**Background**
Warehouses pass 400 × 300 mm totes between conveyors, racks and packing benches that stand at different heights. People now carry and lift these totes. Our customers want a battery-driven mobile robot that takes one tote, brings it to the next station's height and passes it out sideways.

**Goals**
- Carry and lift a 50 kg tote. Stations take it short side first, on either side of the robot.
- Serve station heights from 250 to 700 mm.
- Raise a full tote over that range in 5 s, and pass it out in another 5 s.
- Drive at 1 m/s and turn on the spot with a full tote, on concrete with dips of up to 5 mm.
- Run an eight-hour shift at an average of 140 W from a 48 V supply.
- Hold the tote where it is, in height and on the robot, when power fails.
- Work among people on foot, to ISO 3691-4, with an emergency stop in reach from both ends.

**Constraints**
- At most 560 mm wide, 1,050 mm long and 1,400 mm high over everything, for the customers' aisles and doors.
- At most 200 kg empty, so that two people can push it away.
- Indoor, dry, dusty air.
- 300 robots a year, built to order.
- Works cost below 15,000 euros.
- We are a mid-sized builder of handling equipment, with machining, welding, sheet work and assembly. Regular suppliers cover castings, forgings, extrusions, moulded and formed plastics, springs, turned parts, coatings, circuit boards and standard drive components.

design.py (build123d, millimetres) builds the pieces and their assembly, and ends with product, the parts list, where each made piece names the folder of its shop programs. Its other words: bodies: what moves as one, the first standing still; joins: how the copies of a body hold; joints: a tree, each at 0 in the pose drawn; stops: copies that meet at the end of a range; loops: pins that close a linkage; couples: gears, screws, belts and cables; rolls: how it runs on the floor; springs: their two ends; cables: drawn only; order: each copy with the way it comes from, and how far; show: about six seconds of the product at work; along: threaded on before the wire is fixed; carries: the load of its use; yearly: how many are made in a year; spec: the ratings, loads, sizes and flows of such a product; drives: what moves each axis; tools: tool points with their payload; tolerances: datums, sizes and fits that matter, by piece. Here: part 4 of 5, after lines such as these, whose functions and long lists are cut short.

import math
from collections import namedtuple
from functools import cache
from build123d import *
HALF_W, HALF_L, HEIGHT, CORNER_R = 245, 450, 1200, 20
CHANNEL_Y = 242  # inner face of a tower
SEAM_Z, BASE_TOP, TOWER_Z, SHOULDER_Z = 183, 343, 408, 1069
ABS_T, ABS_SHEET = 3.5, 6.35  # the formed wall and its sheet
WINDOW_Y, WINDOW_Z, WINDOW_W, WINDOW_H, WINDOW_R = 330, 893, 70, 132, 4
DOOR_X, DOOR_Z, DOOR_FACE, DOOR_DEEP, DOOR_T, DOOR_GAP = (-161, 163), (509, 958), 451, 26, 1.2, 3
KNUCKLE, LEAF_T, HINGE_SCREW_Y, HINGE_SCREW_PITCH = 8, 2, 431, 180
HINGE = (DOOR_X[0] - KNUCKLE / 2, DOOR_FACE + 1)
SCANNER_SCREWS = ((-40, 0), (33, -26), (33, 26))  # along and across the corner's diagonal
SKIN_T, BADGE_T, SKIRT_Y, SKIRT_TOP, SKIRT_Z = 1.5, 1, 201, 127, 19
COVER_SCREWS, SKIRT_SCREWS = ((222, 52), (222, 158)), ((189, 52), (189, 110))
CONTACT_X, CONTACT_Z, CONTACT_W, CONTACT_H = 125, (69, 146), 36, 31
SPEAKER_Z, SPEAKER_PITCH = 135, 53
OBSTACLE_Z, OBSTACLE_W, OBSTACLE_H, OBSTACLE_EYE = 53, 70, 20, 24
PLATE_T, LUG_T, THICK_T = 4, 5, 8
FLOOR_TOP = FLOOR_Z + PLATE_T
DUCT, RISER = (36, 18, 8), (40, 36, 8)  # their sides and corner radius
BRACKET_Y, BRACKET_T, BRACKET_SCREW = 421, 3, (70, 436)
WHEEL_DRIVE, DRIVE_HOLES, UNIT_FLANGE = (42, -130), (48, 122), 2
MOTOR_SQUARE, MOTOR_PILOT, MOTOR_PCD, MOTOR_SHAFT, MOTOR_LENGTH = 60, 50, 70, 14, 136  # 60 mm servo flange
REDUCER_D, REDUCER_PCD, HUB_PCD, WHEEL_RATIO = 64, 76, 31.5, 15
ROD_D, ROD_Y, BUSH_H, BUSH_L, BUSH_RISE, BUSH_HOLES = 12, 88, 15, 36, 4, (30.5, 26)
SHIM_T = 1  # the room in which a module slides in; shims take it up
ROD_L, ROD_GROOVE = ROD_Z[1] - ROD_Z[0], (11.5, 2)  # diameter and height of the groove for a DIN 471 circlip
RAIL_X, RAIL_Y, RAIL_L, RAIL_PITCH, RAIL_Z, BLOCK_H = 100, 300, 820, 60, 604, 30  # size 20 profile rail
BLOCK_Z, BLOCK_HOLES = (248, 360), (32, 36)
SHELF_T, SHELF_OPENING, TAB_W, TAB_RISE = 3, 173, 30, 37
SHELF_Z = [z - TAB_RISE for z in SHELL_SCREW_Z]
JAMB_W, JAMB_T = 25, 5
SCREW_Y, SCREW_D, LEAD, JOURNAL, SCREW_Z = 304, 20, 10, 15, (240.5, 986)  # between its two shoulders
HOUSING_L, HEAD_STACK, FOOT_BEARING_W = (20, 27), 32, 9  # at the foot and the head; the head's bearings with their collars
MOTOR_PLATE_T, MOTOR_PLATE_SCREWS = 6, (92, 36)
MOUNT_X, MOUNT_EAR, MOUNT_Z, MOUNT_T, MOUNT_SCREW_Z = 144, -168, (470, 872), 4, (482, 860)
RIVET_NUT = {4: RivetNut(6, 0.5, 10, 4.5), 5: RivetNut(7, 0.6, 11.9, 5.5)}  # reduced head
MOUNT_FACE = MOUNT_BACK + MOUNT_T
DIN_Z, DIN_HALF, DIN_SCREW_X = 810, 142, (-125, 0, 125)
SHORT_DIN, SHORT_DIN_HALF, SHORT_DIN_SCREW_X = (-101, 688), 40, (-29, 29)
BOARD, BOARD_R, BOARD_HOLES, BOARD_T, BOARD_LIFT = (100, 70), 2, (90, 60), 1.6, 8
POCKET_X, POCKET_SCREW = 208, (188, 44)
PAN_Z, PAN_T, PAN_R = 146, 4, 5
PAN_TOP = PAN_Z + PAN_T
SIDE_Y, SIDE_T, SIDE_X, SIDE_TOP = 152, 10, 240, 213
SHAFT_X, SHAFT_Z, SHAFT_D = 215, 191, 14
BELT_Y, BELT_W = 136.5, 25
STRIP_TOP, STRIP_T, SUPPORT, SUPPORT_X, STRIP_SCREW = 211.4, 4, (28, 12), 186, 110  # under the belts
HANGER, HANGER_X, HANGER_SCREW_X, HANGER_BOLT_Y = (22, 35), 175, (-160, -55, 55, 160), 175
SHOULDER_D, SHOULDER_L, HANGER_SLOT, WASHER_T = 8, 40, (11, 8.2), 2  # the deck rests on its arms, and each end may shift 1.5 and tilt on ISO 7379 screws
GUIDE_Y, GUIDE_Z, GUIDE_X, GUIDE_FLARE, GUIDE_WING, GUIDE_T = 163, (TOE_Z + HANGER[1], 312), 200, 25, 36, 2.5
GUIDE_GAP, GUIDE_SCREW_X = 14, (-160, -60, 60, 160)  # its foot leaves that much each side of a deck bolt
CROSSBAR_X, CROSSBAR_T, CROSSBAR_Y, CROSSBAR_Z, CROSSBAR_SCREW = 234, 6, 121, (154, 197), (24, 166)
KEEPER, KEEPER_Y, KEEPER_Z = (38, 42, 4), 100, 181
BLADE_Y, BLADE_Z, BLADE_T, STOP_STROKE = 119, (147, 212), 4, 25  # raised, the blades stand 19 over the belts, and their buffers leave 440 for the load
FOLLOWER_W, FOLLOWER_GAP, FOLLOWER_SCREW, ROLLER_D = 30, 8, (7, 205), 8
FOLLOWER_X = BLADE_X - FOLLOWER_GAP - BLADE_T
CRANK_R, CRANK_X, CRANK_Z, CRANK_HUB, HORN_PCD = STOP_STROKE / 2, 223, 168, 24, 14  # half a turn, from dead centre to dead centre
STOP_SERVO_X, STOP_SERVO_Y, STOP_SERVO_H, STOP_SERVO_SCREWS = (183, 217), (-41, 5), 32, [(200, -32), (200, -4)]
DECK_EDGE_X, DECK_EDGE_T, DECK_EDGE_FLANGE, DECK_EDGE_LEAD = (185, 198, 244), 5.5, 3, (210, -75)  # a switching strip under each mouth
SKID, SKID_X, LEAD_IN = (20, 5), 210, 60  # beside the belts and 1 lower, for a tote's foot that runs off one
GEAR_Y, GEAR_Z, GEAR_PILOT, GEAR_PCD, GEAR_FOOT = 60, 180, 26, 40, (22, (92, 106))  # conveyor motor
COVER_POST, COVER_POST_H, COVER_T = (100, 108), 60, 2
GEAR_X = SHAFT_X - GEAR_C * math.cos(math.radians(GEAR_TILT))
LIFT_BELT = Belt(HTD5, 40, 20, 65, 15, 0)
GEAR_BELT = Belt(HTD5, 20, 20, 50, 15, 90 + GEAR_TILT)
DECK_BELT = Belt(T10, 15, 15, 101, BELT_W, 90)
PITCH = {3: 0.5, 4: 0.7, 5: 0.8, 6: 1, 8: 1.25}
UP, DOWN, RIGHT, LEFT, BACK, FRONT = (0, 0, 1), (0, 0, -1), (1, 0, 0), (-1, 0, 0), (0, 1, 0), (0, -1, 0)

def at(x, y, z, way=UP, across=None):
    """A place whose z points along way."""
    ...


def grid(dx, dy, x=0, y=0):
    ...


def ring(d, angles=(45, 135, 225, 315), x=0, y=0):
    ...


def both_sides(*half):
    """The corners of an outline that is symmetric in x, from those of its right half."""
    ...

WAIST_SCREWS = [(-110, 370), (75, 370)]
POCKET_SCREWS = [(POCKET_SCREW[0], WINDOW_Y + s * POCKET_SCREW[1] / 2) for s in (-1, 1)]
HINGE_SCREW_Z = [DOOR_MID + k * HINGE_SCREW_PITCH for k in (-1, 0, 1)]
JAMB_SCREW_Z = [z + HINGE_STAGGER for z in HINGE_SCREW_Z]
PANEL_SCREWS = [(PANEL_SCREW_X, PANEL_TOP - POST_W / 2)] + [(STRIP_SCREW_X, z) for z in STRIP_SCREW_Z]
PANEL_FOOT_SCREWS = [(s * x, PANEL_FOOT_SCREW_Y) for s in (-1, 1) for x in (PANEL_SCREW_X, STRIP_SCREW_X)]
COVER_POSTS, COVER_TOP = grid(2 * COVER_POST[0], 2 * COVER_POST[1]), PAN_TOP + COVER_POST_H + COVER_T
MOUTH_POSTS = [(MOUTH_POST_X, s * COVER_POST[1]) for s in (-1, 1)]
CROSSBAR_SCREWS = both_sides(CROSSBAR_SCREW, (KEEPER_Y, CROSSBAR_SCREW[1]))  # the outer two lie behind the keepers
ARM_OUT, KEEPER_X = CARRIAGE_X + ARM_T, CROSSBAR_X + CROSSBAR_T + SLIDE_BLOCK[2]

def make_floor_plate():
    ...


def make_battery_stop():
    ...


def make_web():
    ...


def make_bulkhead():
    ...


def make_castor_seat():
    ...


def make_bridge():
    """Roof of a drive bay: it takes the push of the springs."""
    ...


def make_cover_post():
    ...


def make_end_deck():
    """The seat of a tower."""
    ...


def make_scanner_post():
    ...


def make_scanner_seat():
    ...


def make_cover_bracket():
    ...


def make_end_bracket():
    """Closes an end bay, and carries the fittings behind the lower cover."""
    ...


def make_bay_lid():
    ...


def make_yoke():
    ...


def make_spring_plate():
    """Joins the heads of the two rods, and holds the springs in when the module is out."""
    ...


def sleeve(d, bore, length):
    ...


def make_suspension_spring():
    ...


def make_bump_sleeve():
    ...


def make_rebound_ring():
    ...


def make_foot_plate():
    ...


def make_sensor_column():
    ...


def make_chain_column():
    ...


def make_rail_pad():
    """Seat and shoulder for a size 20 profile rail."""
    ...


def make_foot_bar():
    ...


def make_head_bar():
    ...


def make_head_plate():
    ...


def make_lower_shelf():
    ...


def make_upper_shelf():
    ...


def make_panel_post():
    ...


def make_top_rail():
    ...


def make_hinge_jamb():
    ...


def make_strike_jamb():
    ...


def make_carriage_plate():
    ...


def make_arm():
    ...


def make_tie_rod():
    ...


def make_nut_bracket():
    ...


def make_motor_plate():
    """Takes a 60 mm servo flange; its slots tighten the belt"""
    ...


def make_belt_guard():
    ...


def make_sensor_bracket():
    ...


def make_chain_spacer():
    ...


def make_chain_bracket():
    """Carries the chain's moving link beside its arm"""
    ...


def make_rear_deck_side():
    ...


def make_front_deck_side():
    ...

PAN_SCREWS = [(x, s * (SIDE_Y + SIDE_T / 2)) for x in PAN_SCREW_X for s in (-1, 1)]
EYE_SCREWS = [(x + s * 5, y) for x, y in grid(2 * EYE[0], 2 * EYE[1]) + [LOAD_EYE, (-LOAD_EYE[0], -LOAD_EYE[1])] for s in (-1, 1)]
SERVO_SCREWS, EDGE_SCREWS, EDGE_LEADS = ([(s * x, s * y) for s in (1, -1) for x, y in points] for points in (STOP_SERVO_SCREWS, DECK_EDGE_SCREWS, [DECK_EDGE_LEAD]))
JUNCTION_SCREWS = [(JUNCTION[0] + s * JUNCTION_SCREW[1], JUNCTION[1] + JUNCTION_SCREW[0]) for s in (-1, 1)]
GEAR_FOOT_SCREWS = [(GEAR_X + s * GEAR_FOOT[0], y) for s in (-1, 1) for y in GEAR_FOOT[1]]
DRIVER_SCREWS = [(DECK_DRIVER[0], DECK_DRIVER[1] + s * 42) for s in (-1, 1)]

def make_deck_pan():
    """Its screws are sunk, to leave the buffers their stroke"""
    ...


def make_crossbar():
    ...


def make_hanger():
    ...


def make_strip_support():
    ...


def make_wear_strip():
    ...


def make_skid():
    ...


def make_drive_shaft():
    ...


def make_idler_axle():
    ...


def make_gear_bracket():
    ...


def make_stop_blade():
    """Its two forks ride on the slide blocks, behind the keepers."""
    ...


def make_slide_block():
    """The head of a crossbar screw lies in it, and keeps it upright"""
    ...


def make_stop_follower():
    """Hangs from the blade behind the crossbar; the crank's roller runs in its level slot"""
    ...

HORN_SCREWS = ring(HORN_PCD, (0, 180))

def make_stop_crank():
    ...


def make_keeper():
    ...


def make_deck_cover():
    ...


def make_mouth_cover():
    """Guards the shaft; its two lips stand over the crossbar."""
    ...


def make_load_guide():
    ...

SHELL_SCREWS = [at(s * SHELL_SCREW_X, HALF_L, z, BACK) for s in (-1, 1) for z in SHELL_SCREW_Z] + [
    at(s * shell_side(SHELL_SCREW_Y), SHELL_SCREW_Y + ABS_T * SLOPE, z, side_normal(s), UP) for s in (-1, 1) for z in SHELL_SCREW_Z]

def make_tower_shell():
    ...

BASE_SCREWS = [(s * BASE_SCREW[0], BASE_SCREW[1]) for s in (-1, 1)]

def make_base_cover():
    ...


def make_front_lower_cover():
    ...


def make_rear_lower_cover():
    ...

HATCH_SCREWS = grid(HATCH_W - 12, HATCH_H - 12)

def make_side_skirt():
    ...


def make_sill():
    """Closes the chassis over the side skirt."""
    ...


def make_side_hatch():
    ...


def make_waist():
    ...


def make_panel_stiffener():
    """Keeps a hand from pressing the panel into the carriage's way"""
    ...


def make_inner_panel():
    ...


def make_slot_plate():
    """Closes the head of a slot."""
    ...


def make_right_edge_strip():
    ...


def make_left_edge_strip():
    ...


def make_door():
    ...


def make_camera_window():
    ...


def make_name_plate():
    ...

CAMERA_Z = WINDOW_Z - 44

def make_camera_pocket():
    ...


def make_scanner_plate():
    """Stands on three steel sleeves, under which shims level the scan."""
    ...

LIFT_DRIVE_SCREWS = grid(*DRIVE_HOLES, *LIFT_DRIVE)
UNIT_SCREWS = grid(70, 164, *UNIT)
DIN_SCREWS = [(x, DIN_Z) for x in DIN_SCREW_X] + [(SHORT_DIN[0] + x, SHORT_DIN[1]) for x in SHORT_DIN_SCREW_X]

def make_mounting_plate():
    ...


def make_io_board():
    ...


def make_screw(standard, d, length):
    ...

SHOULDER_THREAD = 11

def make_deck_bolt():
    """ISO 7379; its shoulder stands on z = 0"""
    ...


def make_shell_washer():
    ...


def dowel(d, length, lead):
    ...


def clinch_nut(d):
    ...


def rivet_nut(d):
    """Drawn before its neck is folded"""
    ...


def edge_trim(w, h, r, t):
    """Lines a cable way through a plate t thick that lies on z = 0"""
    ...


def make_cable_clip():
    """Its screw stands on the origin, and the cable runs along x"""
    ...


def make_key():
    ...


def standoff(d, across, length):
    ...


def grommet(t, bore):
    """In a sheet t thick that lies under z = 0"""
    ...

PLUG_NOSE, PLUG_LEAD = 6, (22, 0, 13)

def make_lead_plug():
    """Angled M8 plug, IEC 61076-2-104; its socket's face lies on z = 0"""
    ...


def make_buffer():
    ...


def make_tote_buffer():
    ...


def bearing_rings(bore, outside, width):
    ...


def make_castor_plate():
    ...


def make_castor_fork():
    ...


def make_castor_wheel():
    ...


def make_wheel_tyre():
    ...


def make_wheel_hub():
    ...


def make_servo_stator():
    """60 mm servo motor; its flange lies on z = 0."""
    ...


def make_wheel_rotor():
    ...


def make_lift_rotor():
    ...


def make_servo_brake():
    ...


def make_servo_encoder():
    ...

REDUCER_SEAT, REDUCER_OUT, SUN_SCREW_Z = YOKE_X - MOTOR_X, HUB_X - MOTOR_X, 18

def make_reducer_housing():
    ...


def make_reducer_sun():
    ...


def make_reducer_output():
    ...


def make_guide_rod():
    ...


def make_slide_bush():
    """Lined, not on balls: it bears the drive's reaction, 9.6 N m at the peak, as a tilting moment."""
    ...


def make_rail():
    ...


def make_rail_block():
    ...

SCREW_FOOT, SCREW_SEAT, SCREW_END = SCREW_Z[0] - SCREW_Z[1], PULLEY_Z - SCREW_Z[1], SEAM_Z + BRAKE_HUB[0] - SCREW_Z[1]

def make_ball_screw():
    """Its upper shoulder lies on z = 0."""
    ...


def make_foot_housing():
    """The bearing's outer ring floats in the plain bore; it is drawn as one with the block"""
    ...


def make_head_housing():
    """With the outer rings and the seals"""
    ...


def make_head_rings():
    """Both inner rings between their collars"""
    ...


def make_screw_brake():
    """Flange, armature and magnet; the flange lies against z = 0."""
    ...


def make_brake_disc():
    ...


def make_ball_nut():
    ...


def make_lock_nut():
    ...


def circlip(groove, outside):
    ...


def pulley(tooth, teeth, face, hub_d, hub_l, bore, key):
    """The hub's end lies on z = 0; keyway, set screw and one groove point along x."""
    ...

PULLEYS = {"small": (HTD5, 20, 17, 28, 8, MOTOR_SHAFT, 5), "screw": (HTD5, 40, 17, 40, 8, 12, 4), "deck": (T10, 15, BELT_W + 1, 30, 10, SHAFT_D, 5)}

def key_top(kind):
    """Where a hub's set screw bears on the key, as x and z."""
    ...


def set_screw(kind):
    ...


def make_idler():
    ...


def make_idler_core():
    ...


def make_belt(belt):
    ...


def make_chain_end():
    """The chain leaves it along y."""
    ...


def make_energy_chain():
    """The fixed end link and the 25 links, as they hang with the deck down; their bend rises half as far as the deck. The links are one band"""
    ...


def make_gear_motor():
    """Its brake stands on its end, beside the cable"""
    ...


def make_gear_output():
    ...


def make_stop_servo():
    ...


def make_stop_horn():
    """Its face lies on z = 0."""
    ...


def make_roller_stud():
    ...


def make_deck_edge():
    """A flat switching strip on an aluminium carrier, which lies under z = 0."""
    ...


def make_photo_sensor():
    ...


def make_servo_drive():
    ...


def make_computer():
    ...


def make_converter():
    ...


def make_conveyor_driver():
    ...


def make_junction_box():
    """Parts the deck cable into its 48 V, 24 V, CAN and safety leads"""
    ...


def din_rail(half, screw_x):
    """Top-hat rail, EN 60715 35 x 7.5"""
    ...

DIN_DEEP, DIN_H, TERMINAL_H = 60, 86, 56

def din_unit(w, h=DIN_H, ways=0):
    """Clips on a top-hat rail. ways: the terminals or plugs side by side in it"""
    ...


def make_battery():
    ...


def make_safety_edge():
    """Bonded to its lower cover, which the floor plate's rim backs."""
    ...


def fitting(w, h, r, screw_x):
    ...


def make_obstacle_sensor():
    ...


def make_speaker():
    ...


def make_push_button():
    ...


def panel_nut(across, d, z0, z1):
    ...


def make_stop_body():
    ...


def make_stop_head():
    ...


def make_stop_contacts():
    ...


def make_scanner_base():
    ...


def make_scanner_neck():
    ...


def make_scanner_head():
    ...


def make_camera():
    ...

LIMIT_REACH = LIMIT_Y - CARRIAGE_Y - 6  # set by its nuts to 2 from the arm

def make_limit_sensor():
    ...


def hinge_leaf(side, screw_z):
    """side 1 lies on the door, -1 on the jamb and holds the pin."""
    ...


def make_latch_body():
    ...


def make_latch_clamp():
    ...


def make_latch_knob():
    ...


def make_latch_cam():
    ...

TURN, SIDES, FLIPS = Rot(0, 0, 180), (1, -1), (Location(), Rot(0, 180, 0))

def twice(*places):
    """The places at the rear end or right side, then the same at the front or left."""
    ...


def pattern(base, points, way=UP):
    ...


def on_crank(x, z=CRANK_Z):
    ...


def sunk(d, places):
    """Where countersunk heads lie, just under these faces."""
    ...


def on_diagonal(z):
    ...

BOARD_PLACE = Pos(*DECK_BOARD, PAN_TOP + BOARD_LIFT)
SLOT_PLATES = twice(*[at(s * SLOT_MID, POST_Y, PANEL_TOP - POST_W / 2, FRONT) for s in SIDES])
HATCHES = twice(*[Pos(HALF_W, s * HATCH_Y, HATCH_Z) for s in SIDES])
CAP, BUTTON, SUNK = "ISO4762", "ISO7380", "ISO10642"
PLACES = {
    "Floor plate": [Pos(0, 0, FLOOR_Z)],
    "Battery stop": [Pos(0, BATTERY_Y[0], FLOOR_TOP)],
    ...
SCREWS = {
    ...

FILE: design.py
    "Guide screw": (BUTTON, 5, 12, twice(*[at(x, HANGER_BOLT_Y, GUIDE_Z[0] + GUIDE_T) for x in GUIDE_SCREW_X])),
    "Strip screw": (SUNK, 4, 12, sunk(4, twice(*[at(s * STRIP_SCREW, BELT_Y, STRIP_TOP) for s in SIDES]))),
    "Pan screw": (SUNK, 4, 12, sunk(4, pattern(Pos(0, 0, PAN_Z), PAN_SCREWS, DOWN))),
    "Crossbar screw": (BUTTON, 4, 10, twice(*[at(CROSSBAR_X + CROSSBAR_T, y, z, RIGHT) for y, z in CROSSBAR_SCREWS])),
    "Keeper screw": (BUTTON, 5, 16, twice(*[at(KEEPER_X + KEEPER[2], s * KEEPER_Y, KEEPER_Z, RIGHT) for s in SIDES])),
    "Tension screw": (CAP, 5, 30, [at(-SIDE_X, s * (SIDE_Y + SIDE_T / 2), SHAFT_Z, LEFT) for s in SIDES]),
    "Gear motor screw": (BUTTON, 5, 12, pattern(at(GEAR_X, GEAR_Y + BRACKET_T, GEAR_Z, BACK), ring(GEAR_PCD))),
    "Gear bracket screw": (BUTTON, 4, 8, pattern(Pos(0, 0, PAN_TOP + BRACKET_T), GEAR_FOOT_SCREWS)),
    "Servo screw": (SUNK, 4, 10, sunk(4, pattern(Pos(0, 0, PAN_Z), SERVO_SCREWS, DOWN))),
    "Crank screw": (SUNK, 3, 8, sunk(3, twice(*pattern(on_crank(CRANK_X + BLADE_T), HORN_SCREWS)))),
    "Deck edge screw": (SUNK, 4, 8, sunk(4, pattern(Pos(0, 0, PAN_Z - DECK_EDGE_FLANGE), EDGE_SCREWS, DOWN))),
    "Follower screw": (BUTTON, 4, 16, twice(*[at(FOLLOWER_X, y, z, LEFT) for y, z in both_sides(FOLLOWER_SCREW)])),
    "Eye screw": (SUNK, 3, 10, sunk(3, pattern(Pos(0, 0, PAN_Z), EYE_SCREWS, DOWN))),
    "Driver screw": (BUTTON, 4, 6, pattern(Pos(0, 0, PAN_TOP + UNIT_FLANGE), DRIVER_SCREWS + JUNCTION_SCREWS)),
    "Deck cover screw": (SUNK, 4, 12, sunk(4, pattern(Pos(0, 0, COVER_TOP + SKID[1]), COVER_POSTS + both_sides(*MOUTH_POSTS)))),
    "Board screw": (BUTTON, 3, 6, pattern(BOARD_PLACE * Pos(0, 0, BOARD_T), grid(*BOARD_HOLES))),
    "DIN rail screw": (BUTTON, 4, 6, twice(*[at(x, MOUNT_FACE + 1, z, BACK) for x, z in DIN_SCREWS])),
    "Unit screw": (BUTTON, 4, 6, twice(*[at(x, MOUNT_FACE + UNIT_FLANGE, z, BACK) for x, z in LIFT_DRIVE_SCREWS + UNIT_SCREWS])),
    "Mounting plate screw": (BUTTON, 5, 16, twice(*[at(s * RAIL_X, MOUNT_FACE, z, BACK) for s in SIDES for z in MOUNT_SCREW_Z])),
    "Contact screw": (BUTTON, 4, 12, [TURN * at(CONTACT_X + s * 11, BRACKET_Y, z, FRONT) for s in SIDES for z in CONTACT_Z]),
    "Obstacle sensor screw": (BUTTON, 4, 12, twice(*[at(s * 24, BRACKET_Y, OBSTACLE_Z, FRONT) for s in SIDES])),
    "Speaker screw": (BUTTON, 3, 5, pattern(TURN * at(0, BRACKET_Y - 2, SPEAKER_Z, FRONT), grid(SPEAKER_PITCH, SPEAKER_PITCH))),
    "End bracket screw": (BUTTON, 4, 8, twice(*[at(s * BRACKET_SCREW[0], BRACKET_SCREW[1], FLOOR_TOP + BRACKET_T) for s in SIDES])),
    "Cover screw": (BUTTON, 5, 8, twice(*[at(s * HALF_W, y, z, (s, 0, 0)) for s in SIDES for y, z in COVER_SCREWS])),
    "Skirt screw": (BUTTON, 5, 8, twice(*[at(HALF_W, y, z, RIGHT) for y, z in both_sides(*SKIRT_SCREWS)])),
    "Hatch screw": (BUTTON, 3, 4, [place * at(BADGE_T, y, z, RIGHT) for place in HATCHES for y, z in HATCH_SCREWS]),
    "Base screw": (BUTTON, 5, 10, twice(*pattern(Pos(0, 0, BASE_TOP), BASE_SCREWS))),
    "Lidar screw": (SUNK, 4, 12, sunk(4, twice(*pattern(on_diagonal(BASE_TOP), [(0, -20), (0, 20)], DOWN)))),
    "Levelling screw": (BUTTON, 5, 16, twice(*pattern(on_diagonal(BASE_TOP + MOTOR_PLATE_T), SCANNER_SCREWS))),
    "Waist screw": (BUTTON, 3, 5, twice(*pattern(Pos(0, 0, SHELF_Z[0] - SKIN_T), WAIST_SCREWS, DOWN))),
    "Panel screw": (BUTTON, 4, 6, twice(*[at(s * x, CHANNEL_Y, z, FRONT) for s in SIDES for x, z in PANEL_SCREWS], *[at(x, y, SEAM_Z + SKIN_T) for x, y in PANEL_FOOT_SCREWS])),
    "Slot plate screw": (BUTTON, 4, 6, [place * Pos(0, 0, SKIN_T) for place in SLOT_PLATES]),
    "Camera screw": (BUTTON, 3, 6, twice(*[at(POCKET_X, WINDOW_Y + s * 15, CAMERA_Z, LEFT) for s in SIDES])),
    "Pocket screw": (BUTTON, 3, 5, twice(*pattern(Pos(0, 0, SHELF_Z[1] - SKIN_T), POCKET_SCREWS, DOWN))),
    "Door screw": (BUTTON, 4, 6, twice(*[at(DOOR_X[0] + DOOR_T, HINGE_SCREW_Y, z, RIGHT) for z in HINGE_SCREW_Z])),
    "Jamb screw": (BUTTON, 4, 10, twice(*[at(HINGE[0] - KNUCKLE / 2 - JAMB_T, HINGE_SCREW_Y, z, LEFT) for z in JAMB_SCREW_Z])),
    "Shell screw": (BUTTON, 6, 12, twice(*[place * Pos(0, 0, 1.6) for place in SHELL_SCREWS])),
}
PLACES |= {name: row[3] for name, row in SCREWS.items()}


def copies(name, piece):
    return [place * piece for place in PLACES[name]]


def screws(name):
    return copies(name, make_screw(*SCREWS[name][:3]))


if __name__ == "__main__":
    assembly = Compound(children=[
        *copies("Floor plate", make_floor_plate()),  # Floor plate
        *copies("Battery stop", make_battery_stop()),  # Battery stop
        *copies("Web", make_web()),  # Web
        *copies("Bulkhead", make_bulkhead()),  # Bulkhead
        *copies("Castor seat", make_castor_seat()),  # Castor seat
        *copies("Bridge", make_bridge()),  # Bridge
        *copies("Cover post", make_cover_post()),  # Cover post
        *copies("End deck", make_end_deck()),  # End deck
        *copies("Scanner post", make_scanner_post()),  # Scanner post
        *copies("Scanner seat", make_scanner_seat()),  # Scanner seat
        *copies("Cover bracket", make_cover_bracket()),  # Cover bracket
        *copies("End bracket", make_end_bracket()),  # End bracket
        *copies("Bay lid", make_bay_lid()),  # Bay lid
        *copies("Duct trim", edge_trim(*DUCT, PLATE_T)),  # Duct trim
        *copies("Riser trim", edge_trim(*RISER, THICK_T)),  # Riser trim
        *copies("Castor plate", make_castor_plate()),  # Castor plate
        *copies("Castor fork", make_castor_fork()),  # Castor fork
        *copies("Castor wheel", make_castor_wheel()),  # Castor wheel
        *copies("Yoke", make_yoke()),  # Yoke
        *copies("Reducer housing", make_reducer_housing()),  # Reducer housing
        *copies("Reducer sun", make_reducer_sun()),  # Reducer sun
        *copies("Reducer set screw", set_screw("sun")),  # Reducer set screw
        *copies("Reducer output", make_reducer_output()),  # Reducer output
        *copies("Wheel motor stator", make_servo_stator()),  # Wheel motor stator
        *copies("Wheel motor rotor", make_wheel_rotor()),  # Wheel motor rotor

        *copies("Wheel motor brake", make_servo_brake()),  # Wheel motor brake
        *copies("Wheel motor encoder", make_servo_encoder()),  # Wheel motor encoder
        *copies("Wheel hub", make_wheel_hub()),  # Wheel hub
        *copies("Wheel tyre", make_wheel_tyre()),  # Wheel tyre
        *copies("Slide bush", make_slide_bush()),  # Slide bush
        *copies("Guide rod", make_guide_rod()),  # Guide rod
        *copies("Rod circlip", circlip(ROD_GROOVE[0], 16)),  # Rod circlip
        *copies("Rod shim", sleeve(12, 6, SHIM_T)),  # Rod shim
        *copies("Spring plate", make_spring_plate()),  # Spring plate
        *copies("Suspension spring", make_suspension_spring()),  # Suspension spring
        *copies("Bump sleeve", make_bump_sleeve()),  # Bump sleeve
        *copies("Rebound ring", make_rebound_ring()),  # Rebound ring
        *copies("Wheel drive", make_servo_drive()),  # Wheel drive
        *copies("Battery", make_battery()),  # Battery
        *copies("Foot plate", make_foot_plate()),  # Foot plate
        *copies("Sensor column", make_sensor_column()),  # Sensor column
        *copies("Chain column", make_chain_column()),  # Chain column
        *copies("Rail pad", make_rail_pad()),  # Rail pad
        *copies("Foot bar", make_foot_bar()),  # Foot bar
        *copies("Head bar", make_head_bar()),  # Head bar
        *copies("Head plate", make_head_plate()),  # Head plate
        *copies("Lower shelf", make_lower_shelf()),  # Lower shelf
        *copies("Upper shelf", make_upper_shelf()),  # Upper shelf
        *copies("Panel post", make_panel_post()),  # Panel post
        *copies("Top rail", make_top_rail()),  # Top rail
        *copies("Hinge jamb", make_hinge_jamb()),  # Hinge jamb
        *copies("Strike jamb", make_strike_jamb()),  # Strike jamb
        *copies("Shell nut", clinch_nut(6)),  # Shell nut
        *copies("Column nut", rivet_nut(4)),  # Column nut
        *copies("Mounting nut", rivet_nut(5)),  # Mounting nut
        *copies("Tower dowel", dowel(8, 16, 0.6)),  # Tower dowel
        *copies("Profile rail", make_rail()),  # Profile rail
        *copies("Rail block", make_rail_block()),  # Rail block
        *copies("Lower buffer", make_buffer()),  # Lower buffer
        *copies("Upper buffer", make_buffer()),  # Upper buffer
        *copies("Carriage plate", make_carriage_plate()),  # Carriage plate
        *copies("Nut bracket", make_nut_bracket()),  # Nut bracket
        *copies("Carriage arm", make_arm()),  # Carriage arm
        *copies("Tie rod", make_tie_rod()),  # Tie rod
        *copies("Ball screw", make_ball_screw()),  # Ball screw
        *copies("Ball nut", make_ball_nut()),  # Ball nut
        *copies("Head bearing inner ring", make_head_rings()),  # Head bearing inner ring
        *copies("Foot bearing inner ring", bearing_rings(JOURNAL, 32, FOOT_BEARING_W)[0]),  # Foot bearing inner ring
        *copies("Circlip", circlip(14.3, 19)),  # Circlip
        *copies("Lock nut", make_lock_nut()),  # Lock nut
        *copies("Head housing", make_head_housing()),  # Head housing
        *copies("Foot housing", make_foot_housing()),  # Foot housing
        *copies("Screw brake", make_screw_brake()),  # Screw brake
        *copies("Screw brake disc", make_brake_disc()),  # Screw brake disc
        *copies("Screw pulley", pulley(*PULLEYS["screw"])),  # Screw pulley
        *copies("Screw pulley set screw", set_screw("screw")),  # Screw pulley set screw
        *copies("Motor plate", make_motor_plate()),  # Motor plate
        *copies("Lift motor stator", make_servo_stator()),  # Lift motor stator
        *copies("Lift motor rotor", make_lift_rotor()),  # Lift motor rotor
        *copies("Lift motor encoder", make_servo_encoder()),  # Lift motor encoder
        *copies("Motor pulley", pulley(*PULLEYS["small"])),  # Motor pulley
        *copies("Motor pulley set screw", set_screw("small")),  # Motor pulley set screw
        *copies("Lift belt", make_belt(LIFT_BELT)),  # Lift belt
        *copies("Belt guard", make_belt_guard()),  # Belt guard
        *copies("Sensor bracket", make_sensor_bracket()),  # Sensor bracket
        *copies("Limit sensor", make_limit_sensor()),  # Limit sensor
        *copies("Limit sensor nut", panel_nut(17, 12, 0, 4)),  # Limit sensor nut
        *copies("Chain spacer", make_chain_spacer()),  # Chain spacer
        *copies("Chain bracket", make_chain_bracket()),  # Chain bracket
        *copies("Chain end", make_chain_end()),  # Chain end
        *copies("Energy chain", make_energy_chain()),  # Energy chain
        *copies("Cable clip", make_cable_clip()),  # Cable clip
        *copies("Rear deck side", make_rear_deck_side()),  # Rear deck side
        *copies("Front deck side", make_front_deck_side()),  # Front deck side
        *copies("Deck pan", make_deck_pan()),  # Deck pan
        *copies("Crossbar", make_crossbar()),  # Crossbar
        *copies("Deck hanger", make_hanger()),  # Deck hanger
        *copies("Deck bolt", make_deck_bolt()),  # Deck bolt, thread lock
        *copies("Deck washer", sleeve(15, 8.2, WASHER_T)),  # Deck washer
        *copies("Deck bolt washer", sleeve(15, 8.2, WASHER_T)),  # Deck bolt washer
        *copies("Strip support", make_strip_support()),  # Strip support
        *copies("Wear strip", make_wear_strip()),  # Wear strip
        *copies("Drive shaft", make_drive_shaft()),  # Drive shaft
        *copies("Shaft key", make_key()),  # Shaft key
        *copies("Shaft bearing inner ring", bearing_rings(12, 28, 8)[0]),  # Shaft bearing inner ring
        *copies("Shaft bearing outer ring", bearing_rings(12, 28, 8)[1]),  # Shaft bearing outer ring
        *copies("Deck pulley", pulley(*PULLEYS["deck"])),  # Deck pulley
        *copies("Deck pulley set screw", set_screw("deck")),  # Deck pulley set screw
        *copies("Shaft pulley", pulley(*PULLEYS["small"])),  # Shaft pulley
        *copies("Shaft pulley set screw", set_screw("small")),  # Shaft pulley set screw
        *copies("Idler axle", make_idler_axle()),  # Idler axle
        *copies("Idler", make_idler()),  # Idler
        *copies("Idler core", make_idler_core()),  # Idler core
        *copies("Conveyor belt", make_belt(DECK_BELT)),  # Conveyor belt
        *copies("Gear bracket", make_gear_bracket()),  # Gear bracket
        *copies("Conveyor motor", make_gear_motor()),  # Conveyor motor
        *copies("Conveyor motor output", make_gear_output()),  # Conveyor motor output
        *copies("Gear pulley", pulley(*PULLEYS["small"])),  # Gear pulley
        *copies("Gear pulley set screw", set_screw("small")),  # Gear pulley set screw
        *copies("Gear belt", make_belt(GEAR_BELT)),  # Gear belt
        *copies("Stop servo", make_stop_servo()),  # Stop servo
        *copies("Stop servo horn", make_stop_horn()),  # Stop servo horn
        *copies("Stop crank", make_stop_crank()),  # Stop crank
        *copies("Roller stud", make_roller_stud()),  # Roller stud
        *copies("Roller", sleeve(ROLLER_D, 5.05, 5)),  # Roller
        *copies("Stop blade", make_stop_blade()),  # Stop blade
        *copies("Stop follower", make_stop_follower()),  # Stop follower
        *copies("Follower spacer", sleeve(8, 4.3, FOLLOWER_GAP)),  # Follower spacer
        *copies("Tote buffer", make_tote_buffer()),  # Tote buffer
        *copies("Slide block", make_slide_block()),  # Slide block
        *copies("Keeper", make_keeper()),  # Keeper
        *copies("Station sensor", make_photo_sensor()),  # Station sensor
        *copies("Load sensor", make_photo_sensor()),  # Load sensor
        *copies("Conveyor driver", make_conveyor_driver()),  # Conveyor driver
        *copies("Junction box", make_junction_box()),  # Junction box
        *copies("Deck edge", make_deck_edge()),  # Deck edge
        *copies("Cover standoff", standoff(4, 7, COVER_POST_H)),  # Cover standoff
        *copies("Deck cover", make_deck_cover()),  # Deck cover
        *copies("Mouth cover", make_mouth_cover()),  # Mouth cover
        *copies("Skid", make_skid()),  # Skid
        *copies("Load guide", make_load_guide()),  # Load guide
        *copies("Board standoff", standoff(3, 5.5, BOARD_LIFT)),  # Board standoff
        *copies("IO board", make_io_board()),  # IO board
        *copies("Mounting plate", make_mounting_plate()),  # Mounting plate
        *copies("DIN rail", din_rail(DIN_HALF, DIN_SCREW_X)),  # DIN rail
        *copies("Short DIN rail", din_rail(SHORT_DIN_HALF, SHORT_DIN_SCREW_X)),  # Short DIN rail
        *copies("Terminal block", din_unit(78, TERMINAL_H, 12)),  # Terminal block
        *copies("Signal terminals", din_unit(56, TERMINAL_H, 4)),  # Signal terminals
        *copies("Network switch", din_unit(25)),  # Network switch
        *copies("Contactor", din_unit(36)),  # Contactor
        *copies("Main fuse", din_unit(27)),  # Main fuse
        *copies("Isolator", din_unit(36)),  # Isolator
        *copies("Precharge unit", din_unit(22.5)),  # Precharge unit
        *copies("Safety controller", din_unit(45)),  # Safety controller
        *copies("Wireless unit", din_unit(40)),  # Wireless unit
        *copies("Charge diode", din_unit(36)),  # Charge diode
        *copies("Brake release", din_unit(36)),  # Brake release
        *copies("Lift drive", make_servo_drive()),  # Lift drive
        *copies("DC converter", make_converter()),  # DC converter
        *copies("Navigation computer", make_computer()),  # Navigation computer
        *copies("Charging contact", fitting(CONTACT_W, CONTACT_H, 2, 11)),  # Charging contact
        *copies("Obstacle sensor", make_obstacle_sensor()),  # Obstacle sensor
        *copies("Loudspeaker", make_speaker()),  # Loudspeaker
        *copies("Safety edge", make_safety_edge()),  # Safety edge
        *copies("Front lower cover", make_front_lower_cover()),  # Front lower cover
        *copies("Rear lower cover", make_rear_lower_cover()),  # Rear lower cover
        *copies("Side skirt", make_side_skirt()),  # Side skirt
        *copies("Side hatch", make_side_hatch()),  # Side hatch
        *copies("Hatch nut", clinch_nut(3)),  # Hatch nut
        *copies("Sill", make_sill()),  # Sill
        *copies("Base cover", make_base_cover()),  # Base cover
        *copies("Push button", make_push_button()),  # Push button
        *copies("Push button nut", panel_nut(19, 16, -ABS_T - 3, -ABS_T)),  # Push button nut
        *copies("Levelling sleeve", sleeve(8, 5.3, ABS_T)),  # Levelling sleeve
        *copies("Levelling plate", make_scanner_plate()),  # Levelling plate
        *copies("Lidar base", make_scanner_base()),  # Lidar base
        *copies("Lidar neck", make_scanner_neck()),  # Lidar neck
        *copies("Laser scanner", make_scanner_head()),  # Laser scanner
        *copies("Waist", make_waist()),  # Waist
        *copies("Waist grommet", grommet(SKIN_T, 11.5)),  # Waist grommet
        *copies("Shelf grommet", grommet(SHELF_T, 5.2)),  # Shelf grommet
        *copies("Inner panel", make_inner_panel()),  # Inner panel
        *copies("Panel stiffener", make_panel_stiffener()),  # Panel stiffener
        *copies("Right edge strip", make_right_edge_strip()),  # Right edge strip
        *copies("Left edge strip", make_left_edge_strip()),  # Left edge strip
        *copies("Slot plate", make_slot_plate()),  # Slot plate
        *copies("Camera pocket", make_camera_pocket()),  # Camera pocket
        *copies("Docking camera", make_camera()),  # Docking camera
        *copies("Lead plug", make_lead_plug()),  # Lead plug
        *copies("Door", make_door()),  # Door
        *copies("Door leaf", hinge_leaf(1, HINGE_SCREW_Z)),  # Door leaf
        *copies("Jamb leaf", hinge_leaf(-1, JAMB_SCREW_Z)),  # Jamb leaf
        *copies("Latch body", make_latch_body()),  # Latch body
        *copies("Latch clamp", make_latch_clamp()),  # Latch clamp
        *copies("Latch knob", make_latch_knob()),  # Latch knob
        *copies("Latch cam", make_latch_cam()),  # Latch cam
        *copies("Tower shell", make_tower_shell()),  # Tower shell
        *copies("Camera window", make_camera_window()),  # Camera window
        *copies("Name plate", make_name_plate()),  # Name plate
        *copies("Emergency stop body", make_stop_body()),  # Emergency stop body
        *copies("Emergency stop head", make_stop_head()),  # Emergency stop head
        *copies("Emergency stop nut", panel_nut(27, 22, -ABS_T - 6, -ABS_T)),  # Emergency stop nut
        *copies("Emergency stop contacts", make_stop_contacts()),  # Emergency stop contacts
        *copies("Shell washer", make_shell_washer()),  # Shell washer
        *screws("Castor bolt"),  # Castor bolt, thread lock
        *screws("Reducer screw"),  # Reducer screw, thread lock
        *screws("Wheel motor screw"),  # Wheel motor screw, thread lock
        *screws("Hub screw"),  # Hub screw, thread lock
        *screws("Bush screw"),  # Bush screw, thread lock
        *screws("Rod screw"),  # Rod screw, thread lock
        *screws("Rod top screw"),  # Rod top screw, thread lock
        *screws("Module screw"),  # Module screw, thread lock
        *screws("Wheel drive screw"),  # Wheel drive screw, thread lock
        *screws("Lid screw"),  # Lid screw, thread lock
        *screws("Sill screw"),  # Sill screw, thread lock
        *screws("Battery screw"),  # Battery screw, thread lock
        *screws("Tower bolt"),  # Tower bolt, thread lock
        *screws("Rail screw"),  # Rail screw, thread lock
        *screws("Block screw"),  # Block screw, thread lock
        *screws("Nut bracket screw"),  # Nut bracket screw, thread lock
        *screws("Nut flange screw"),  # Nut flange screw, thread lock
        *screws("Arm screw"),  # Arm screw, thread lock
        *screws("Tie screw"),  # Tie screw, thread lock
        *screws("Head housing screw"),  # Head housing screw, thread lock
        *screws("Foot housing screw"),  # Foot housing screw, thread lock
        *screws("Brake screw"),  # Brake screw, thread lock
        *screws("Lift motor screw"),  # Lift motor screw, thread lock
        *screws("Motor plate screw"),  # Motor plate screw, thread lock
        *screws("Guard screw"),  # Guard screw, thread lock
        *screws("Sensor bracket screw"),  # Sensor bracket screw, thread lock
        *screws("Fixed link screw"),  # Fixed link screw, thread lock
        *screws("Moving link screw"),  # Moving link screw, thread lock
        *screws("Chain bracket screw"),  # Chain bracket screw, thread lock
        *screws("Clip screw"),  # Clip screw, thread lock
        *screws("Hanger screw"),  # Hanger screw, thread lock
        *screws("Guide screw"),  # Guide screw, thread lock
        *screws("Strip screw"),  # Strip screw, nylon patch
        *screws("Pan screw"),  # Pan screw, thread lock
        *screws("Crossbar screw"),  # Crossbar screw, thread lock
        *screws("Keeper screw"),  # Keeper screw, thread lock
        *screws("Tension screw"),  # Tension screw, thread lock
        *screws("Gear motor screw"),  # Gear motor screw, thread lock
        *screws("Gear bracket screw"),  # Gear bracket screw, thread lock
        *screws("Servo screw"),  # Servo screw, thread lock
        *screws("Crank screw"),  # Crank screw, thread lock
        *screws("Deck edge screw"),  # Deck edge screw, thread lock
        *screws("Follower screw"),  # Follower screw, thread lock
        *screws("Eye screw"),  # Eye screw, nylon patch
        *screws("Driver screw"),  # Driver screw, thread lock
        *screws("Deck cover screw"),  # Deck cover screw, nylon patch
        *screws("Board screw"),  # Board screw, nylon patch
        *screws("DIN rail screw"),  # DIN rail screw, thread lock
        *screws("Unit screw"),  # Unit screw, thread lock
        *screws("Mounting plate screw"),  # Mounting plate screw, thread lock
        *screws("Contact screw"),  # Contact screw, thread lock
        *screws("Obstacle sensor screw"),  # Obstacle sensor screw, nylon patch
        *screws("Speaker screw"),  # Speaker screw, thread lock
        *screws("End bracket screw"),  # End bracket screw, thread lock
        *screws("Cover screw"),  # Cover screw, thread lock
        *screws("Skirt screw"),  # Skirt screw, thread lock
        *screws("Hatch screw"),  # Hatch screw, thread lock
        *screws("Base screw"),  # Base screw, nylon patch
        *screws("Lidar screw"),  # Lidar screw, thread lock
        *screws("Levelling screw"),  # Levelling screw, nylon patch
        *screws("Waist screw"),  # Waist screw, thread lock
        *screws("Panel screw"),  # Panel screw, thread lock
        *screws("Slot plate screw"),  # Slot plate screw, thread lock
        *screws("Camera screw"),  # Camera screw, thread lock
        *screws("Pocket screw"),  # Pocket screw, thread lock
        *screws("Door screw"),  # Door screw, thread lock
        *screws("Jamb screw"),  # Jamb screw, thread lock
        *screws("Shell screw"),  # Shell screw, nylon patch
    ])


# ---------------------------------------------------------------- pieces
S235, S355, DC01, C45, INOX, AL, AL_SHEET = "mild steel S235", "structural steel S355", "steel DC01", "steel C45", "stainless steel 304", "aluminium 6061-T6", "aluminium 5052-H32"
WHITE, LIGHT, GREY, BLACK = "#ecece8 paint", "#b9bab8 paint", "#66696e paint", "#262726 paint"
ZINC, STEEL, BRUSHED, CLEAR_AL, BLACK_AL = "zinc steel", "bright steel", "brushed stainless steel", "anodised aluminium", "#262726 anodised aluminium"
BLACK_PLASTIC, RUBBER, AMBER = "black plastic", "black rubber", "#c98a2b plastic"
SERVO = "servo motor 48 V 200 W, 0.64 N m, 3000 rpm, with "
WHEEL_MOTOR_NAME, LIFT_MOTOR_NAME = SERVO + "1.3 N m spring brake and 2500-line encoder", SERVO + "multi-turn absolute encoder"
BRAKE_NAME = "spring-applied brake 2 N m, 24 V 9 W, 76 x 37, with flange, bore 10"
REDUCER_NAME = "planetary reducer 15:1, size 64, flange output with wheel bearings and lip seal, 30 N m"
WHEEL_NAME = "polyurethane drive wheel 125 x 40 on an aluminium hub, 300 kg"
CASTOR_NAME = "ball-raced swivel castor, 90 high, with crowned polyurethane wheel 63 x 25, 125 kg"
BUSH_NAME = "PTFE-lined slide bush 12 in a block 42 x 36 x 28, on a hardened shaft 12 h6 x 103 with tapped ends and a circlip groove"
RAIL_NAME = "profile rail and carriage 20, standard, 820 long, 17.8 kN"
SCREW_NAME = "ball screw and nut 20 x 10, thread 745 long, 15 kN, ends for BK15 and BF15, keyed at both"
HEAD_BEARING_NAME = "fixed support unit BK15 with two matched angular contact bearings 7002, collars and seals"
FOOT_BEARING_NAME = "floating support unit BF15, with a sealed bearing 6002 that slides in its block"
CHAIN_NAME = "energy chain 15 x 12 inside, radius 55, 25 links of 20, with its two end links"
RIVET_NUT_NAME = "blind rivet nut M{}, reduced head, sheet 0.5-3, steel"
BUFFER_NAME = "urethane buffer 20 x 15 with stud M6"
IDLER_NAME = "idler pulley T10, 15 teeth, 25 mm belt, on two ball bearings, bore 10"
GEAR_NAME = "brushless gear motor 48 V 60 W with Hall sensors, 0.2 N m spring brake and planetary gearbox 30:1, 4.5 N m, 100 rpm"
STOP_SERVO_NAME = "geared servo 24 V 12 W with CAN and absolute encoder, 46 x 34 x 32, 0.8 N m, stall 3.3 N m, 30 rpm"
ROLLER_NAME = "needle cam follower 8 x 5 with stud M4"
DECK_WASHER_NAME = "polymer thrust washer 8.2 x 15 x 2"
DRIVE_NAME = "servo drive 48 V 15 A peak with CAN, brake output and safe torque off"
LIMIT_NAME = "inductive limit sensor M12, 24 V, PNP, 4 mm on all metals"
EYE_NAME = "photoelectric sensor 24 V 0.5 W, PNP"
SCANNER_NAME = "laser scanner, 270 degrees, 24 V 4 W, with two field outputs and Ethernet on M12 leads"
BUTTON_NAME = "panel push button 16 mm, momentary, 24 V, with M8 socket"
STOP_NAME = "emergency stop button 22 mm, 48 mm head, twist release, 2 NC, with M8 socket"
HINGE_NAME = "continuous hinge 54 x 2, 449 long, stainless, with collars tapped M4"
LATCH_NAME = "flush quarter-turn latch 34 x 76 with finger pull, detent and adjustable cam"
PULLEY_NAMES = {"small": "timing pulley HTD 5M, 20 teeth, 15 mm belt, bore 14, keyway", "screw": "timing pulley HTD 5M, 40 teeth, 15 mm belt, bore 12, keyway",
                "deck": "timing pulley T10, 15 teeth, 25 mm belt, bore 14, keyway"}


# Thread lock would craze the plastics under these
PATCHED_SCREWS = ("Shell screw", "Base screw", "Levelling screw", "Board screw", "Eye screw", "Obstacle sensor screw", "Strip screw", "Deck cover screw")


def label(name):
    return name + (", nylon patch" if name in PATCHED_SCREWS else ", thread lock" if name in (*SCREWS, "Deck bolt") else "")


def made(name, material, finish):
    return {"folder": name.lower().replace(" ", "_"), "material": material, "finish": finish}


def bought(name, finish, grams, material="steel", threads=(), **more):
    return {"bought": name, "finish": finish, "grams": grams, "material": material, **({"threads": list(threads)} if threads else {}), **more}


def thread(d, z0, z1, pitch=None, male=True):
    return [{"male": male, "d": d, "pitch": pitch or PITCH[d], "from": [0, 0, z0], "to": [0, 0, z1]}]


def taps(d, depth, points, z=0):
    return [{"male": False, "d": d, "pitch": PITCH[d], "from": [x, y, z], "to": [x, y, z + depth]} for x, y in points]


def socket_thread(place):
    return [{"male": False, "d": 8, "pitch": 1, "from": list(place.position), "to": list((place * Pos(0, 0, -PLUG_NOSE - 1)).position)}]


def rivet_thread(d):
    return thread(d, RIVET_NUT[d].thread - RIVET_NUT[d].length, -RIVET_NUT[d].length, male=False)


def set_thread(kind, male):
    x, z = key_top(kind)
    return [{"male": male, "d": 4, "pitch": PITCH[4], "from": [x + 5, 0, z], "to": [x + 0.2 * (not male), 0, z]}]


def leaf_threads(side, rise):
    y = HINGE_SCREW_Y - HINGE[1]
    return [{"male": False, "d": 4, "pitch": PITCH[4], "from": [side * KNUCKLE / 2, y, z + rise], "to": [side * (KNUCKLE / 2 - 2 * LEAF_T), y, z + rise]} for z in HINGE_SCREW_Z]


BUSH_THREADS = [{"male": False, "d": 5, "pitch": PITCH[5], "from": [-BUSH_H, y, z], "to": [10 - BUSH_H, y, z]} for y, z in grid(*BUSH_HOLES)]

MADE = {
    "Floor plate": (S235, GREY),
    "Battery stop": (S235, GREY),
    "Web": (S235, GREY),
    "Bulkhead": (S235, GREY),
    "Castor seat": (S235, GREY),
    "Bridge": (S235, GREY),
    "Cover post": (S235, GREY),
    "End deck": (S235, GREY),
    "Scanner post": (S235, GREY),
    "Scanner seat": (S235, GREY),
    "Cover bracket": (S235, GREY),
    "End bracket": (S235, ZINC),
    "Bay lid": (DC01, GREY),
    "Yoke": (AL, CLEAR_AL),
    "Spring plate": (S235, ZINC),
    "Suspension spring": ("spring steel", "blackened steel"),
    "Bump sleeve": ("TPU", AMBER),
    "Rebound ring": ("TPU", AMBER),
    "Foot plate": (S235, BLACK),
    "Sensor column": (S235, BLACK),
    "Chain column": (S235, BLACK),
    "Rail pad": (S235, BLACK),
    "Foot bar": (S235, BLACK),
    "Head bar": (S235, BLACK),
    "Head plate": (S235, BLACK),
    "Lower shelf": (S235, BLACK),
    "Upper shelf": (S235, BLACK),
    "Panel post": (S235, BLACK),
    "Top rail": (S235, BLACK),
    "Hinge jamb": (S235, BLACK),
    "Strike jamb": (S235, BLACK),
    "Carriage plate": (AL, BLACK_AL),
    "Nut bracket": (AL, CLEAR_AL),
    "Carriage arm": (AL, "#55575a anodised aluminium"),
    "Tie rod": (INOX, BRUSHED),
    "Motor plate": (S235, ZINC),
    "Belt guard": (AL_SHEET, BLACK),
    "Sensor bracket": (DC01, ZINC),
    "Chain spacer": (AL, "aluminium"),
    "Chain bracket": (S235, ZINC),
    "Rear deck side": (AL, BLACK_AL),
    "Front deck side": (AL, BLACK_AL),
    "Deck pan": (AL_SHEET, "aluminium"),
    "Crossbar": (AL, "#b4b0a8 anodised aluminium"),
    "Deck hanger": (AL, BLACK_AL),
    "Strip support": (AL, CLEAR_AL),
    "Wear strip": ("HDPE", "white plastic"),
    "Drive shaft": (C45, "blackened steel"),
    "Idler axle": (C45, "blackened steel"),
    "Gear bracket": (S235, ZINC),
    "Stop crank": (S235, ZINC),
    "Stop blade": (S355, "blackened steel"),
    "Stop follower": (S235, "blackened steel"),
    "Slide block": ("phosphor bronze", "bronze"),
    "Keeper": (INOX, "#f4f4f2 polished stainless steel"),
    "Deck cover": (AL_SHEET, "brushed aluminium"),
    "Mouth cover": (AL_SHEET, BLACK),
    "Skid": ("HDPE", BLACK_PLASTIC),
    "Load guide": (INOX, BRUSHED),
    "IO board": ("FR4", "green"),
    "Mounting plate": (AL_SHEET, "aluminium"),
    "Front lower cover": (DC01, WHITE),
    "Rear lower cover": (DC01, WHITE),
    "Side skirt": (AL_SHEET, WHITE),
    "Side hatch": (AL_SHEET, WHITE),
    "Sill": (DC01, GREY),
    "Base cover": ("ABS", WHITE),
    "Levelling plate": (AL, BLACK_AL),
    "Waist": (DC01, LIGHT),
    "Inner panel": (AL_SHEET, BLACK),
    "Panel stiffener": ("aluminium 6063-T6", "aluminium"),
    "Right edge strip": (AL_SHEET, BLACK),
    "Left edge strip": (AL_SHEET, BLACK),
    "Slot plate": (AL_SHEET, CLEAR_AL),
    "Camera pocket": (AL_SHEET, "#8a8a86 paint"),
    "Door": (DC01, WHITE),
    "Tower shell": ("ABS", WHITE),
    "Camera window": ("PC", "clear"),
    "Name plate": (AL_SHEET, "#dededc anodised aluminium"),
}
PIECES = {name: made(name, *row) for name, row in MADE.items()} | {
    "Duct trim": bought("rubber grommet strip for 4 mm plate, 95 long", RUBBER, 1.2, "rubber EPDM"),
    "Riser trim": bought("rubber grommet strip for 8 mm plate, 140 long", RUBBER, 3, "rubber EPDM"),
    "Castor plate": bought(CASTOR_NAME, ZINC, 153),
    "Castor fork": bought(CASTOR_NAME, ZINC, 170),
    "Castor wheel": bought(CASTOR_NAME, "dark grey plastic", 80, "TPU"),
    "Reducer housing": bought(REDUCER_NAME, "black steel", 750, threads=taps(5, 10, ring(MOTOR_PCD))),
    "Reducer sun": bought(REDUCER_NAME, STEEL, 130, threads=set_thread("sun", False)),
    "Reducer set screw": bought(REDUCER_NAME, "black steel", 0.4, threads=set_thread("sun", True)),
    "Reducer output": bought(REDUCER_NAME, STEEL, 420, threads=taps(5, -10, ring(HUB_PCD), REDUCER_OUT)),
    "Wheel motor stator": bought(WHEEL_MOTOR_NAME, "black paint", 650, AL),
    "Wheel motor rotor": bought(WHEEL_MOTOR_NAME, STEEL, 330),
    "Wheel motor brake": bought(WHEEL_MOTOR_NAME, "dark grey paint", 400),
    "Wheel motor encoder": bought(WHEEL_MOTOR_NAME, BLACK_PLASTIC, 70, "PA6"),
    "Wheel hub": bought(WHEEL_NAME, "grey steel", 330, AL),
    "Wheel tyre": bought(WHEEL_NAME, "light grey rubber", 200, "TPU"),
    "Slide bush": bought(BUSH_NAME, "aluminium", 100, AL, BUSH_THREADS),
    "Guide rod": bought(BUSH_NAME, "ground steel", 87, threads=taps(5, 14, [(0, 0)]) + taps(5, -14, [(0, 0)], ROD_L)),
    "Rod circlip": bought("external circlip DIN 471 12 x 1", "blackened steel", 0.6, "spring steel", flexible=True),
    "Rod shim": bought("shim ring DIN 988 6 x 12, 0.5 to 1.5 thick to suit", STEEL, 0.7),
    "Wheel drive": bought(DRIVE_NAME, BLACK_AL, 350, AL),
    "Battery": bought("NMC lithium-ion battery pack 48 V 35 Ah to IEC 62619, on a 9 mm steel floor, with protection board, 60 A fuse and thermistor", "#27476e paint", 13000, AL),
    "Shell nut": {"bought": "CLINCH M6"},
    "Column nut": bought(RIVET_NUT_NAME.format(4), ZINC, 1.1, threads=rivet_thread(4)),
    "Mounting nut": bought(RIVET_NUT_NAME.format(5), ZINC, 1.6, threads=rivet_thread(5)),
    "Tower dowel": {"bought": "ISO2338 8x16"},
    "Profile rail": bought(RAIL_NAME, "ground steel", 1810),
    "Rail block": bought(RAIL_NAME, "ground steel", 300, threads=taps(5, -6, grid(*reversed(BLOCK_HOLES)), BLOCK_H)),
    "Lower buffer": bought(BUFFER_NAME, AMBER, 9, "TPU", thread(6, 0, -THICK_T)),
    "Upper buffer": bought(BUFFER_NAME, AMBER, 9, "TPU", thread(6, 0, -THICK_T)),
    "Ball screw": bought(SCREW_NAME, STEEL, 1980, threads=thread(SCREW_D, 0, SCREW_FOOT, LEAD) + thread(JOURNAL, HEAD_STACK - 2, SCREW_SEAT, 1)),
    "Ball nut": bought(SCREW_NAME, "grey steel", 400, threads=thread(SCREW_D, 10, -54, LEAD, False)),
    "Head bearing inner ring": bought(HEAD_BEARING_NAME, STEEL, 50),
    "Head housing": bought(HEAD_BEARING_NAME, "blackened steel", 460),
    "Foot housing": bought(FOOT_BEARING_NAME, "blackened steel", 319),
    "Screw brake": bought(BRAKE_NAME, "dark grey paint", 764),
    "Screw brake disc": bought(BRAKE_NAME, STEEL, 53),
    "Foot bearing inner ring": bought(FOOT_BEARING_NAME, STEEL, 11),
    "Circlip": bought("external circlip DIN 471 15 x 1", "blackened steel", 0.8, "spring steel", flexible=True),
    "Lock nut": bought("self-locking slotted bearing nut M15 x 1", "blackened steel", 20, threads=thread(JOURNAL, 0, 10, 1, False)),
    "Screw pulley": bought(PULLEY_NAMES["screw"], "aluminium", 176, AL, set_thread("screw", False)),
    "Screw pulley set screw": bought(PULLEY_NAMES["screw"], "black steel", 0.4, threads=set_thread("screw", True)),
    "Lift motor stator": bought(LIFT_MOTOR_NAME, "black paint", 650, AL),
    "Lift motor rotor": bought(LIFT_MOTOR_NAME, STEEL, 310),
    "Lift motor encoder": bought(LIFT_MOTOR_NAME, BLACK_PLASTIC, 70, "PA6"),
    "Motor pulley": bought(PULLEY_NAMES["small"], "aluminium", 40, AL, set_thread("small", False)),
    "Motor pulley set screw": bought(PULLEY_NAMES["small"], "black steel", 0.4, threads=set_thread("small", True)),
    "Lift belt": bought("timing belt HTD 5M, 15 wide, endless, 325 long", RUBBER, 17, "rubber", flexible=True),
    "Limit sensor": bought(LIMIT_NAME, "nickel", 25, "brass", thread(12, -2, LIMIT_REACH, 1)),
    "Limit sensor nut": bought(LIMIT_NAME, "nickel", 4, "brass", thread(12, 0, 4, 1, False)),
    "Chain end": bought(CHAIN_NAME, BLACK_PLASTIC, 5, "PA6"),
    "Energy chain": bought(CHAIN_NAME, BLACK_PLASTIC, 95, "PA6"),
    label("Deck bolt"): bought("shoulder screw ISO 7379 8 x 40, M6", "blackened steel", 23, threads=thread(6, 0, -SHOULDER_THREAD)),
    "Deck washer": bought(DECK_WASHER_NAME, "dark grey plastic", 0.35, "acetal (POM)"),
    "Deck bolt washer": bought(DECK_WASHER_NAME, "dark grey plastic", 0.35, "acetal (POM)"),
    "Cable clip": bought("polyamide P-clip for a 7 mm cable", BLACK_PLASTIC, 0.6, "PA6"),
    "Shaft key": bought("parallel key DIN 6885 A 5 x 5 x 20", STEEL, 4),
    "Shaft bearing inner ring": {"bought": "BEARING 6001"},
    "Shaft bearing outer ring": {"bought": "BEARING 6001"},
    "Deck pulley": bought(PULLEY_NAMES["deck"], "polished aluminium", 110, AL, set_thread("deck", False)),
    "Deck pulley set screw": bought(PULLEY_NAMES["deck"], "black steel", 0.4, threads=set_thread("deck", True)),
    "Shaft pulley": bought(PULLEY_NAMES["small"], "aluminium", 40, AL, set_thread("small", False)),
    "Shaft pulley set screw": bought(PULLEY_NAMES["small"], "black steel", 0.4, threads=set_thread("small", True)),
    "Idler": bought(IDLER_NAME, "polished aluminium", 90, AL),
    "Idler core": bought(IDLER_NAME, STEEL, 45),
    "Conveyor belt": bought("timing belt T10, 25 wide, 1010 long, polyurethane with polyamide-faced teeth, a 2 mm grip cover and a pin joint", "#c9cac6 rubber", 170, "rubber", flexible=True),
    "Conveyor motor": bought(GEAR_NAME, "black paint", 1130, threads=taps(5, -10, ring(GEAR_PCD))),
    "Conveyor motor output": bought(GEAR_NAME, STEEL, 130),
    "Gear pulley": bought(PULLEY_NAMES["small"], "aluminium", 40, AL, set_thread("small", False)),
    "Gear pulley set screw": bought(PULLEY_NAMES["small"], "black steel", 0.4, threads=set_thread("small", True)),
    "Gear belt": bought("timing belt HTD 5M, 15 wide, endless, 250 long", RUBBER, 13, "rubber", flexible=True),
    "Stop servo": bought(STOP_SERVO_NAME, BLACK_AL, 85, AL, taps(4, 8, STOP_SERVO_SCREWS, PAN_TOP)),
    "Stop servo horn": bought(STOP_SERVO_NAME, STEEL, 20, threads=taps(3, -5, HORN_SCREWS)),
    "Roller stud": bought(ROLLER_NAME, STEEL, 1.3, threads=thread(4, 0, -BLADE_T)),
    "Roller": bought(ROLLER_NAME, STEEL, 1.2),
    "Follower spacer": bought("steel spacer sleeve 4.3 x 8 x 8", "blackened steel", 2.2),
    "Tote buffer": bought("urethane buffer 12 x 20, 90 Shore A, with stud M4", RUBBER, 3.5, "TPU", thread(4, 0, -BLADE_T)),
    "Station sensor": bought(EYE_NAME + ", looking sideways", BLACK_PLASTIC, 12, "ABS", taps(3, 7, [(-5, 0), (5, 0)])),
    "Load sensor": bought(EYE_NAME + ", looking up", BLACK_PLASTIC, 12, "ABS", taps(3, 7, [(-5, 0), (5, 0)])),
    "Conveyor driver": bought("brushless motor driver 48 V 5 A with CAN, brake output and two sensor inputs", BLACK_AL, 150, AL),
    "Junction box": bought("junction box for a hybrid cable, with six fused M8 ports for 48 V, 24 V, CAN and switching strips", "grey plastic", 110, "PA6"),
    "Deck edge": bought("flat safety edge 46 x 5.5, 328 long, 8.2 kilohm, on an aluminium carrier", "#2c2c2c rubber", 150, "rubber EPDM"),
    "Cover standoff": bought("hexagon standoff M4 x 60, male-female", ZINC, 18, threads=thread(4, 0, -6) + taps(4, -6, [(0, 0)], COVER_POST_H)),
    "Board standoff": bought("hexagon standoff M3 x 8, male-female", "brass", 2, "brass", thread(3, 0, -6) + taps(3, -6, [(0, 0)], BOARD_LIFT)),
    "DIN rail": bought("top-hat rail EN 60715 35 x 7.5", ZINC, 95),
    "Short DIN rail": bought("top-hat rail EN 60715 35 x 7.5", ZINC, 27),
    "Terminal block": bought("rail distribution block for 48 V and 24 V, 41 A, 12 three-tier terminals with branch fuses 2 to 25 A", "grey plastic", 200, "PA6"),
    "Signal terminals": bought("rail interface module 24 V, 48 ways on keyed plugs", "green plastic", 110, "PA6"),
    "Network switch": bought("Ethernet switch, 5 ports, 24 V 2 W, with 24 V over its leads", "dark grey plastic", 120, "ABS"),
    "Charge diode": bought("ideal diode module 60 V 30 A", "grey plastic", 130, "PA6"),
    "Brake release": bought("rail key switch, spring return to wheels or lift, 24 V 2 A, with a socket for a service battery", "grey plastic", 110, "PA6"),
    "Contactor": bought("DC contactor 48 V 63 A, coil 24 V 3 W with suppressor", "white plastic", 240, "PA6"),
    "Main fuse": bought("fuse holder with fuse 40 A 80 V DC", "white plastic", 100, "PA6"),
    "Isolator": bought("isolator switch 2 poles 63 A DC", "#b8321e plastic", 170, "PA6"),
    "Precharge unit": bought("precharge relay with resistor 48 V", "grey plastic", 90, "PA6"),
    "Safety controller": bought("safety controller 24 V 4 W, two channels", "yellow plastic", 300, "PA6"),
    "Wireless unit": bought("Wi-Fi client 24 V 5 W", "dark grey plastic", 180, "ABS"),
    "Lift drive": bought(DRIVE_NAME, BLACK_AL, 350, AL),
    "DC converter": bought("DC-DC converter 48 V to 24 V 200 W", "aluminium", 600, AL),
    "Navigation computer": bought("fanless navigation computer with inertial sensor 24 V 25 W", "dark grey paint", 900, AL),
    "Charging contact": bought("charging contact block 60 V 30 A", "#4a4842 plastic", 70, "PA6", taps(4, 10, [(-11, 0), (11, 0)])),
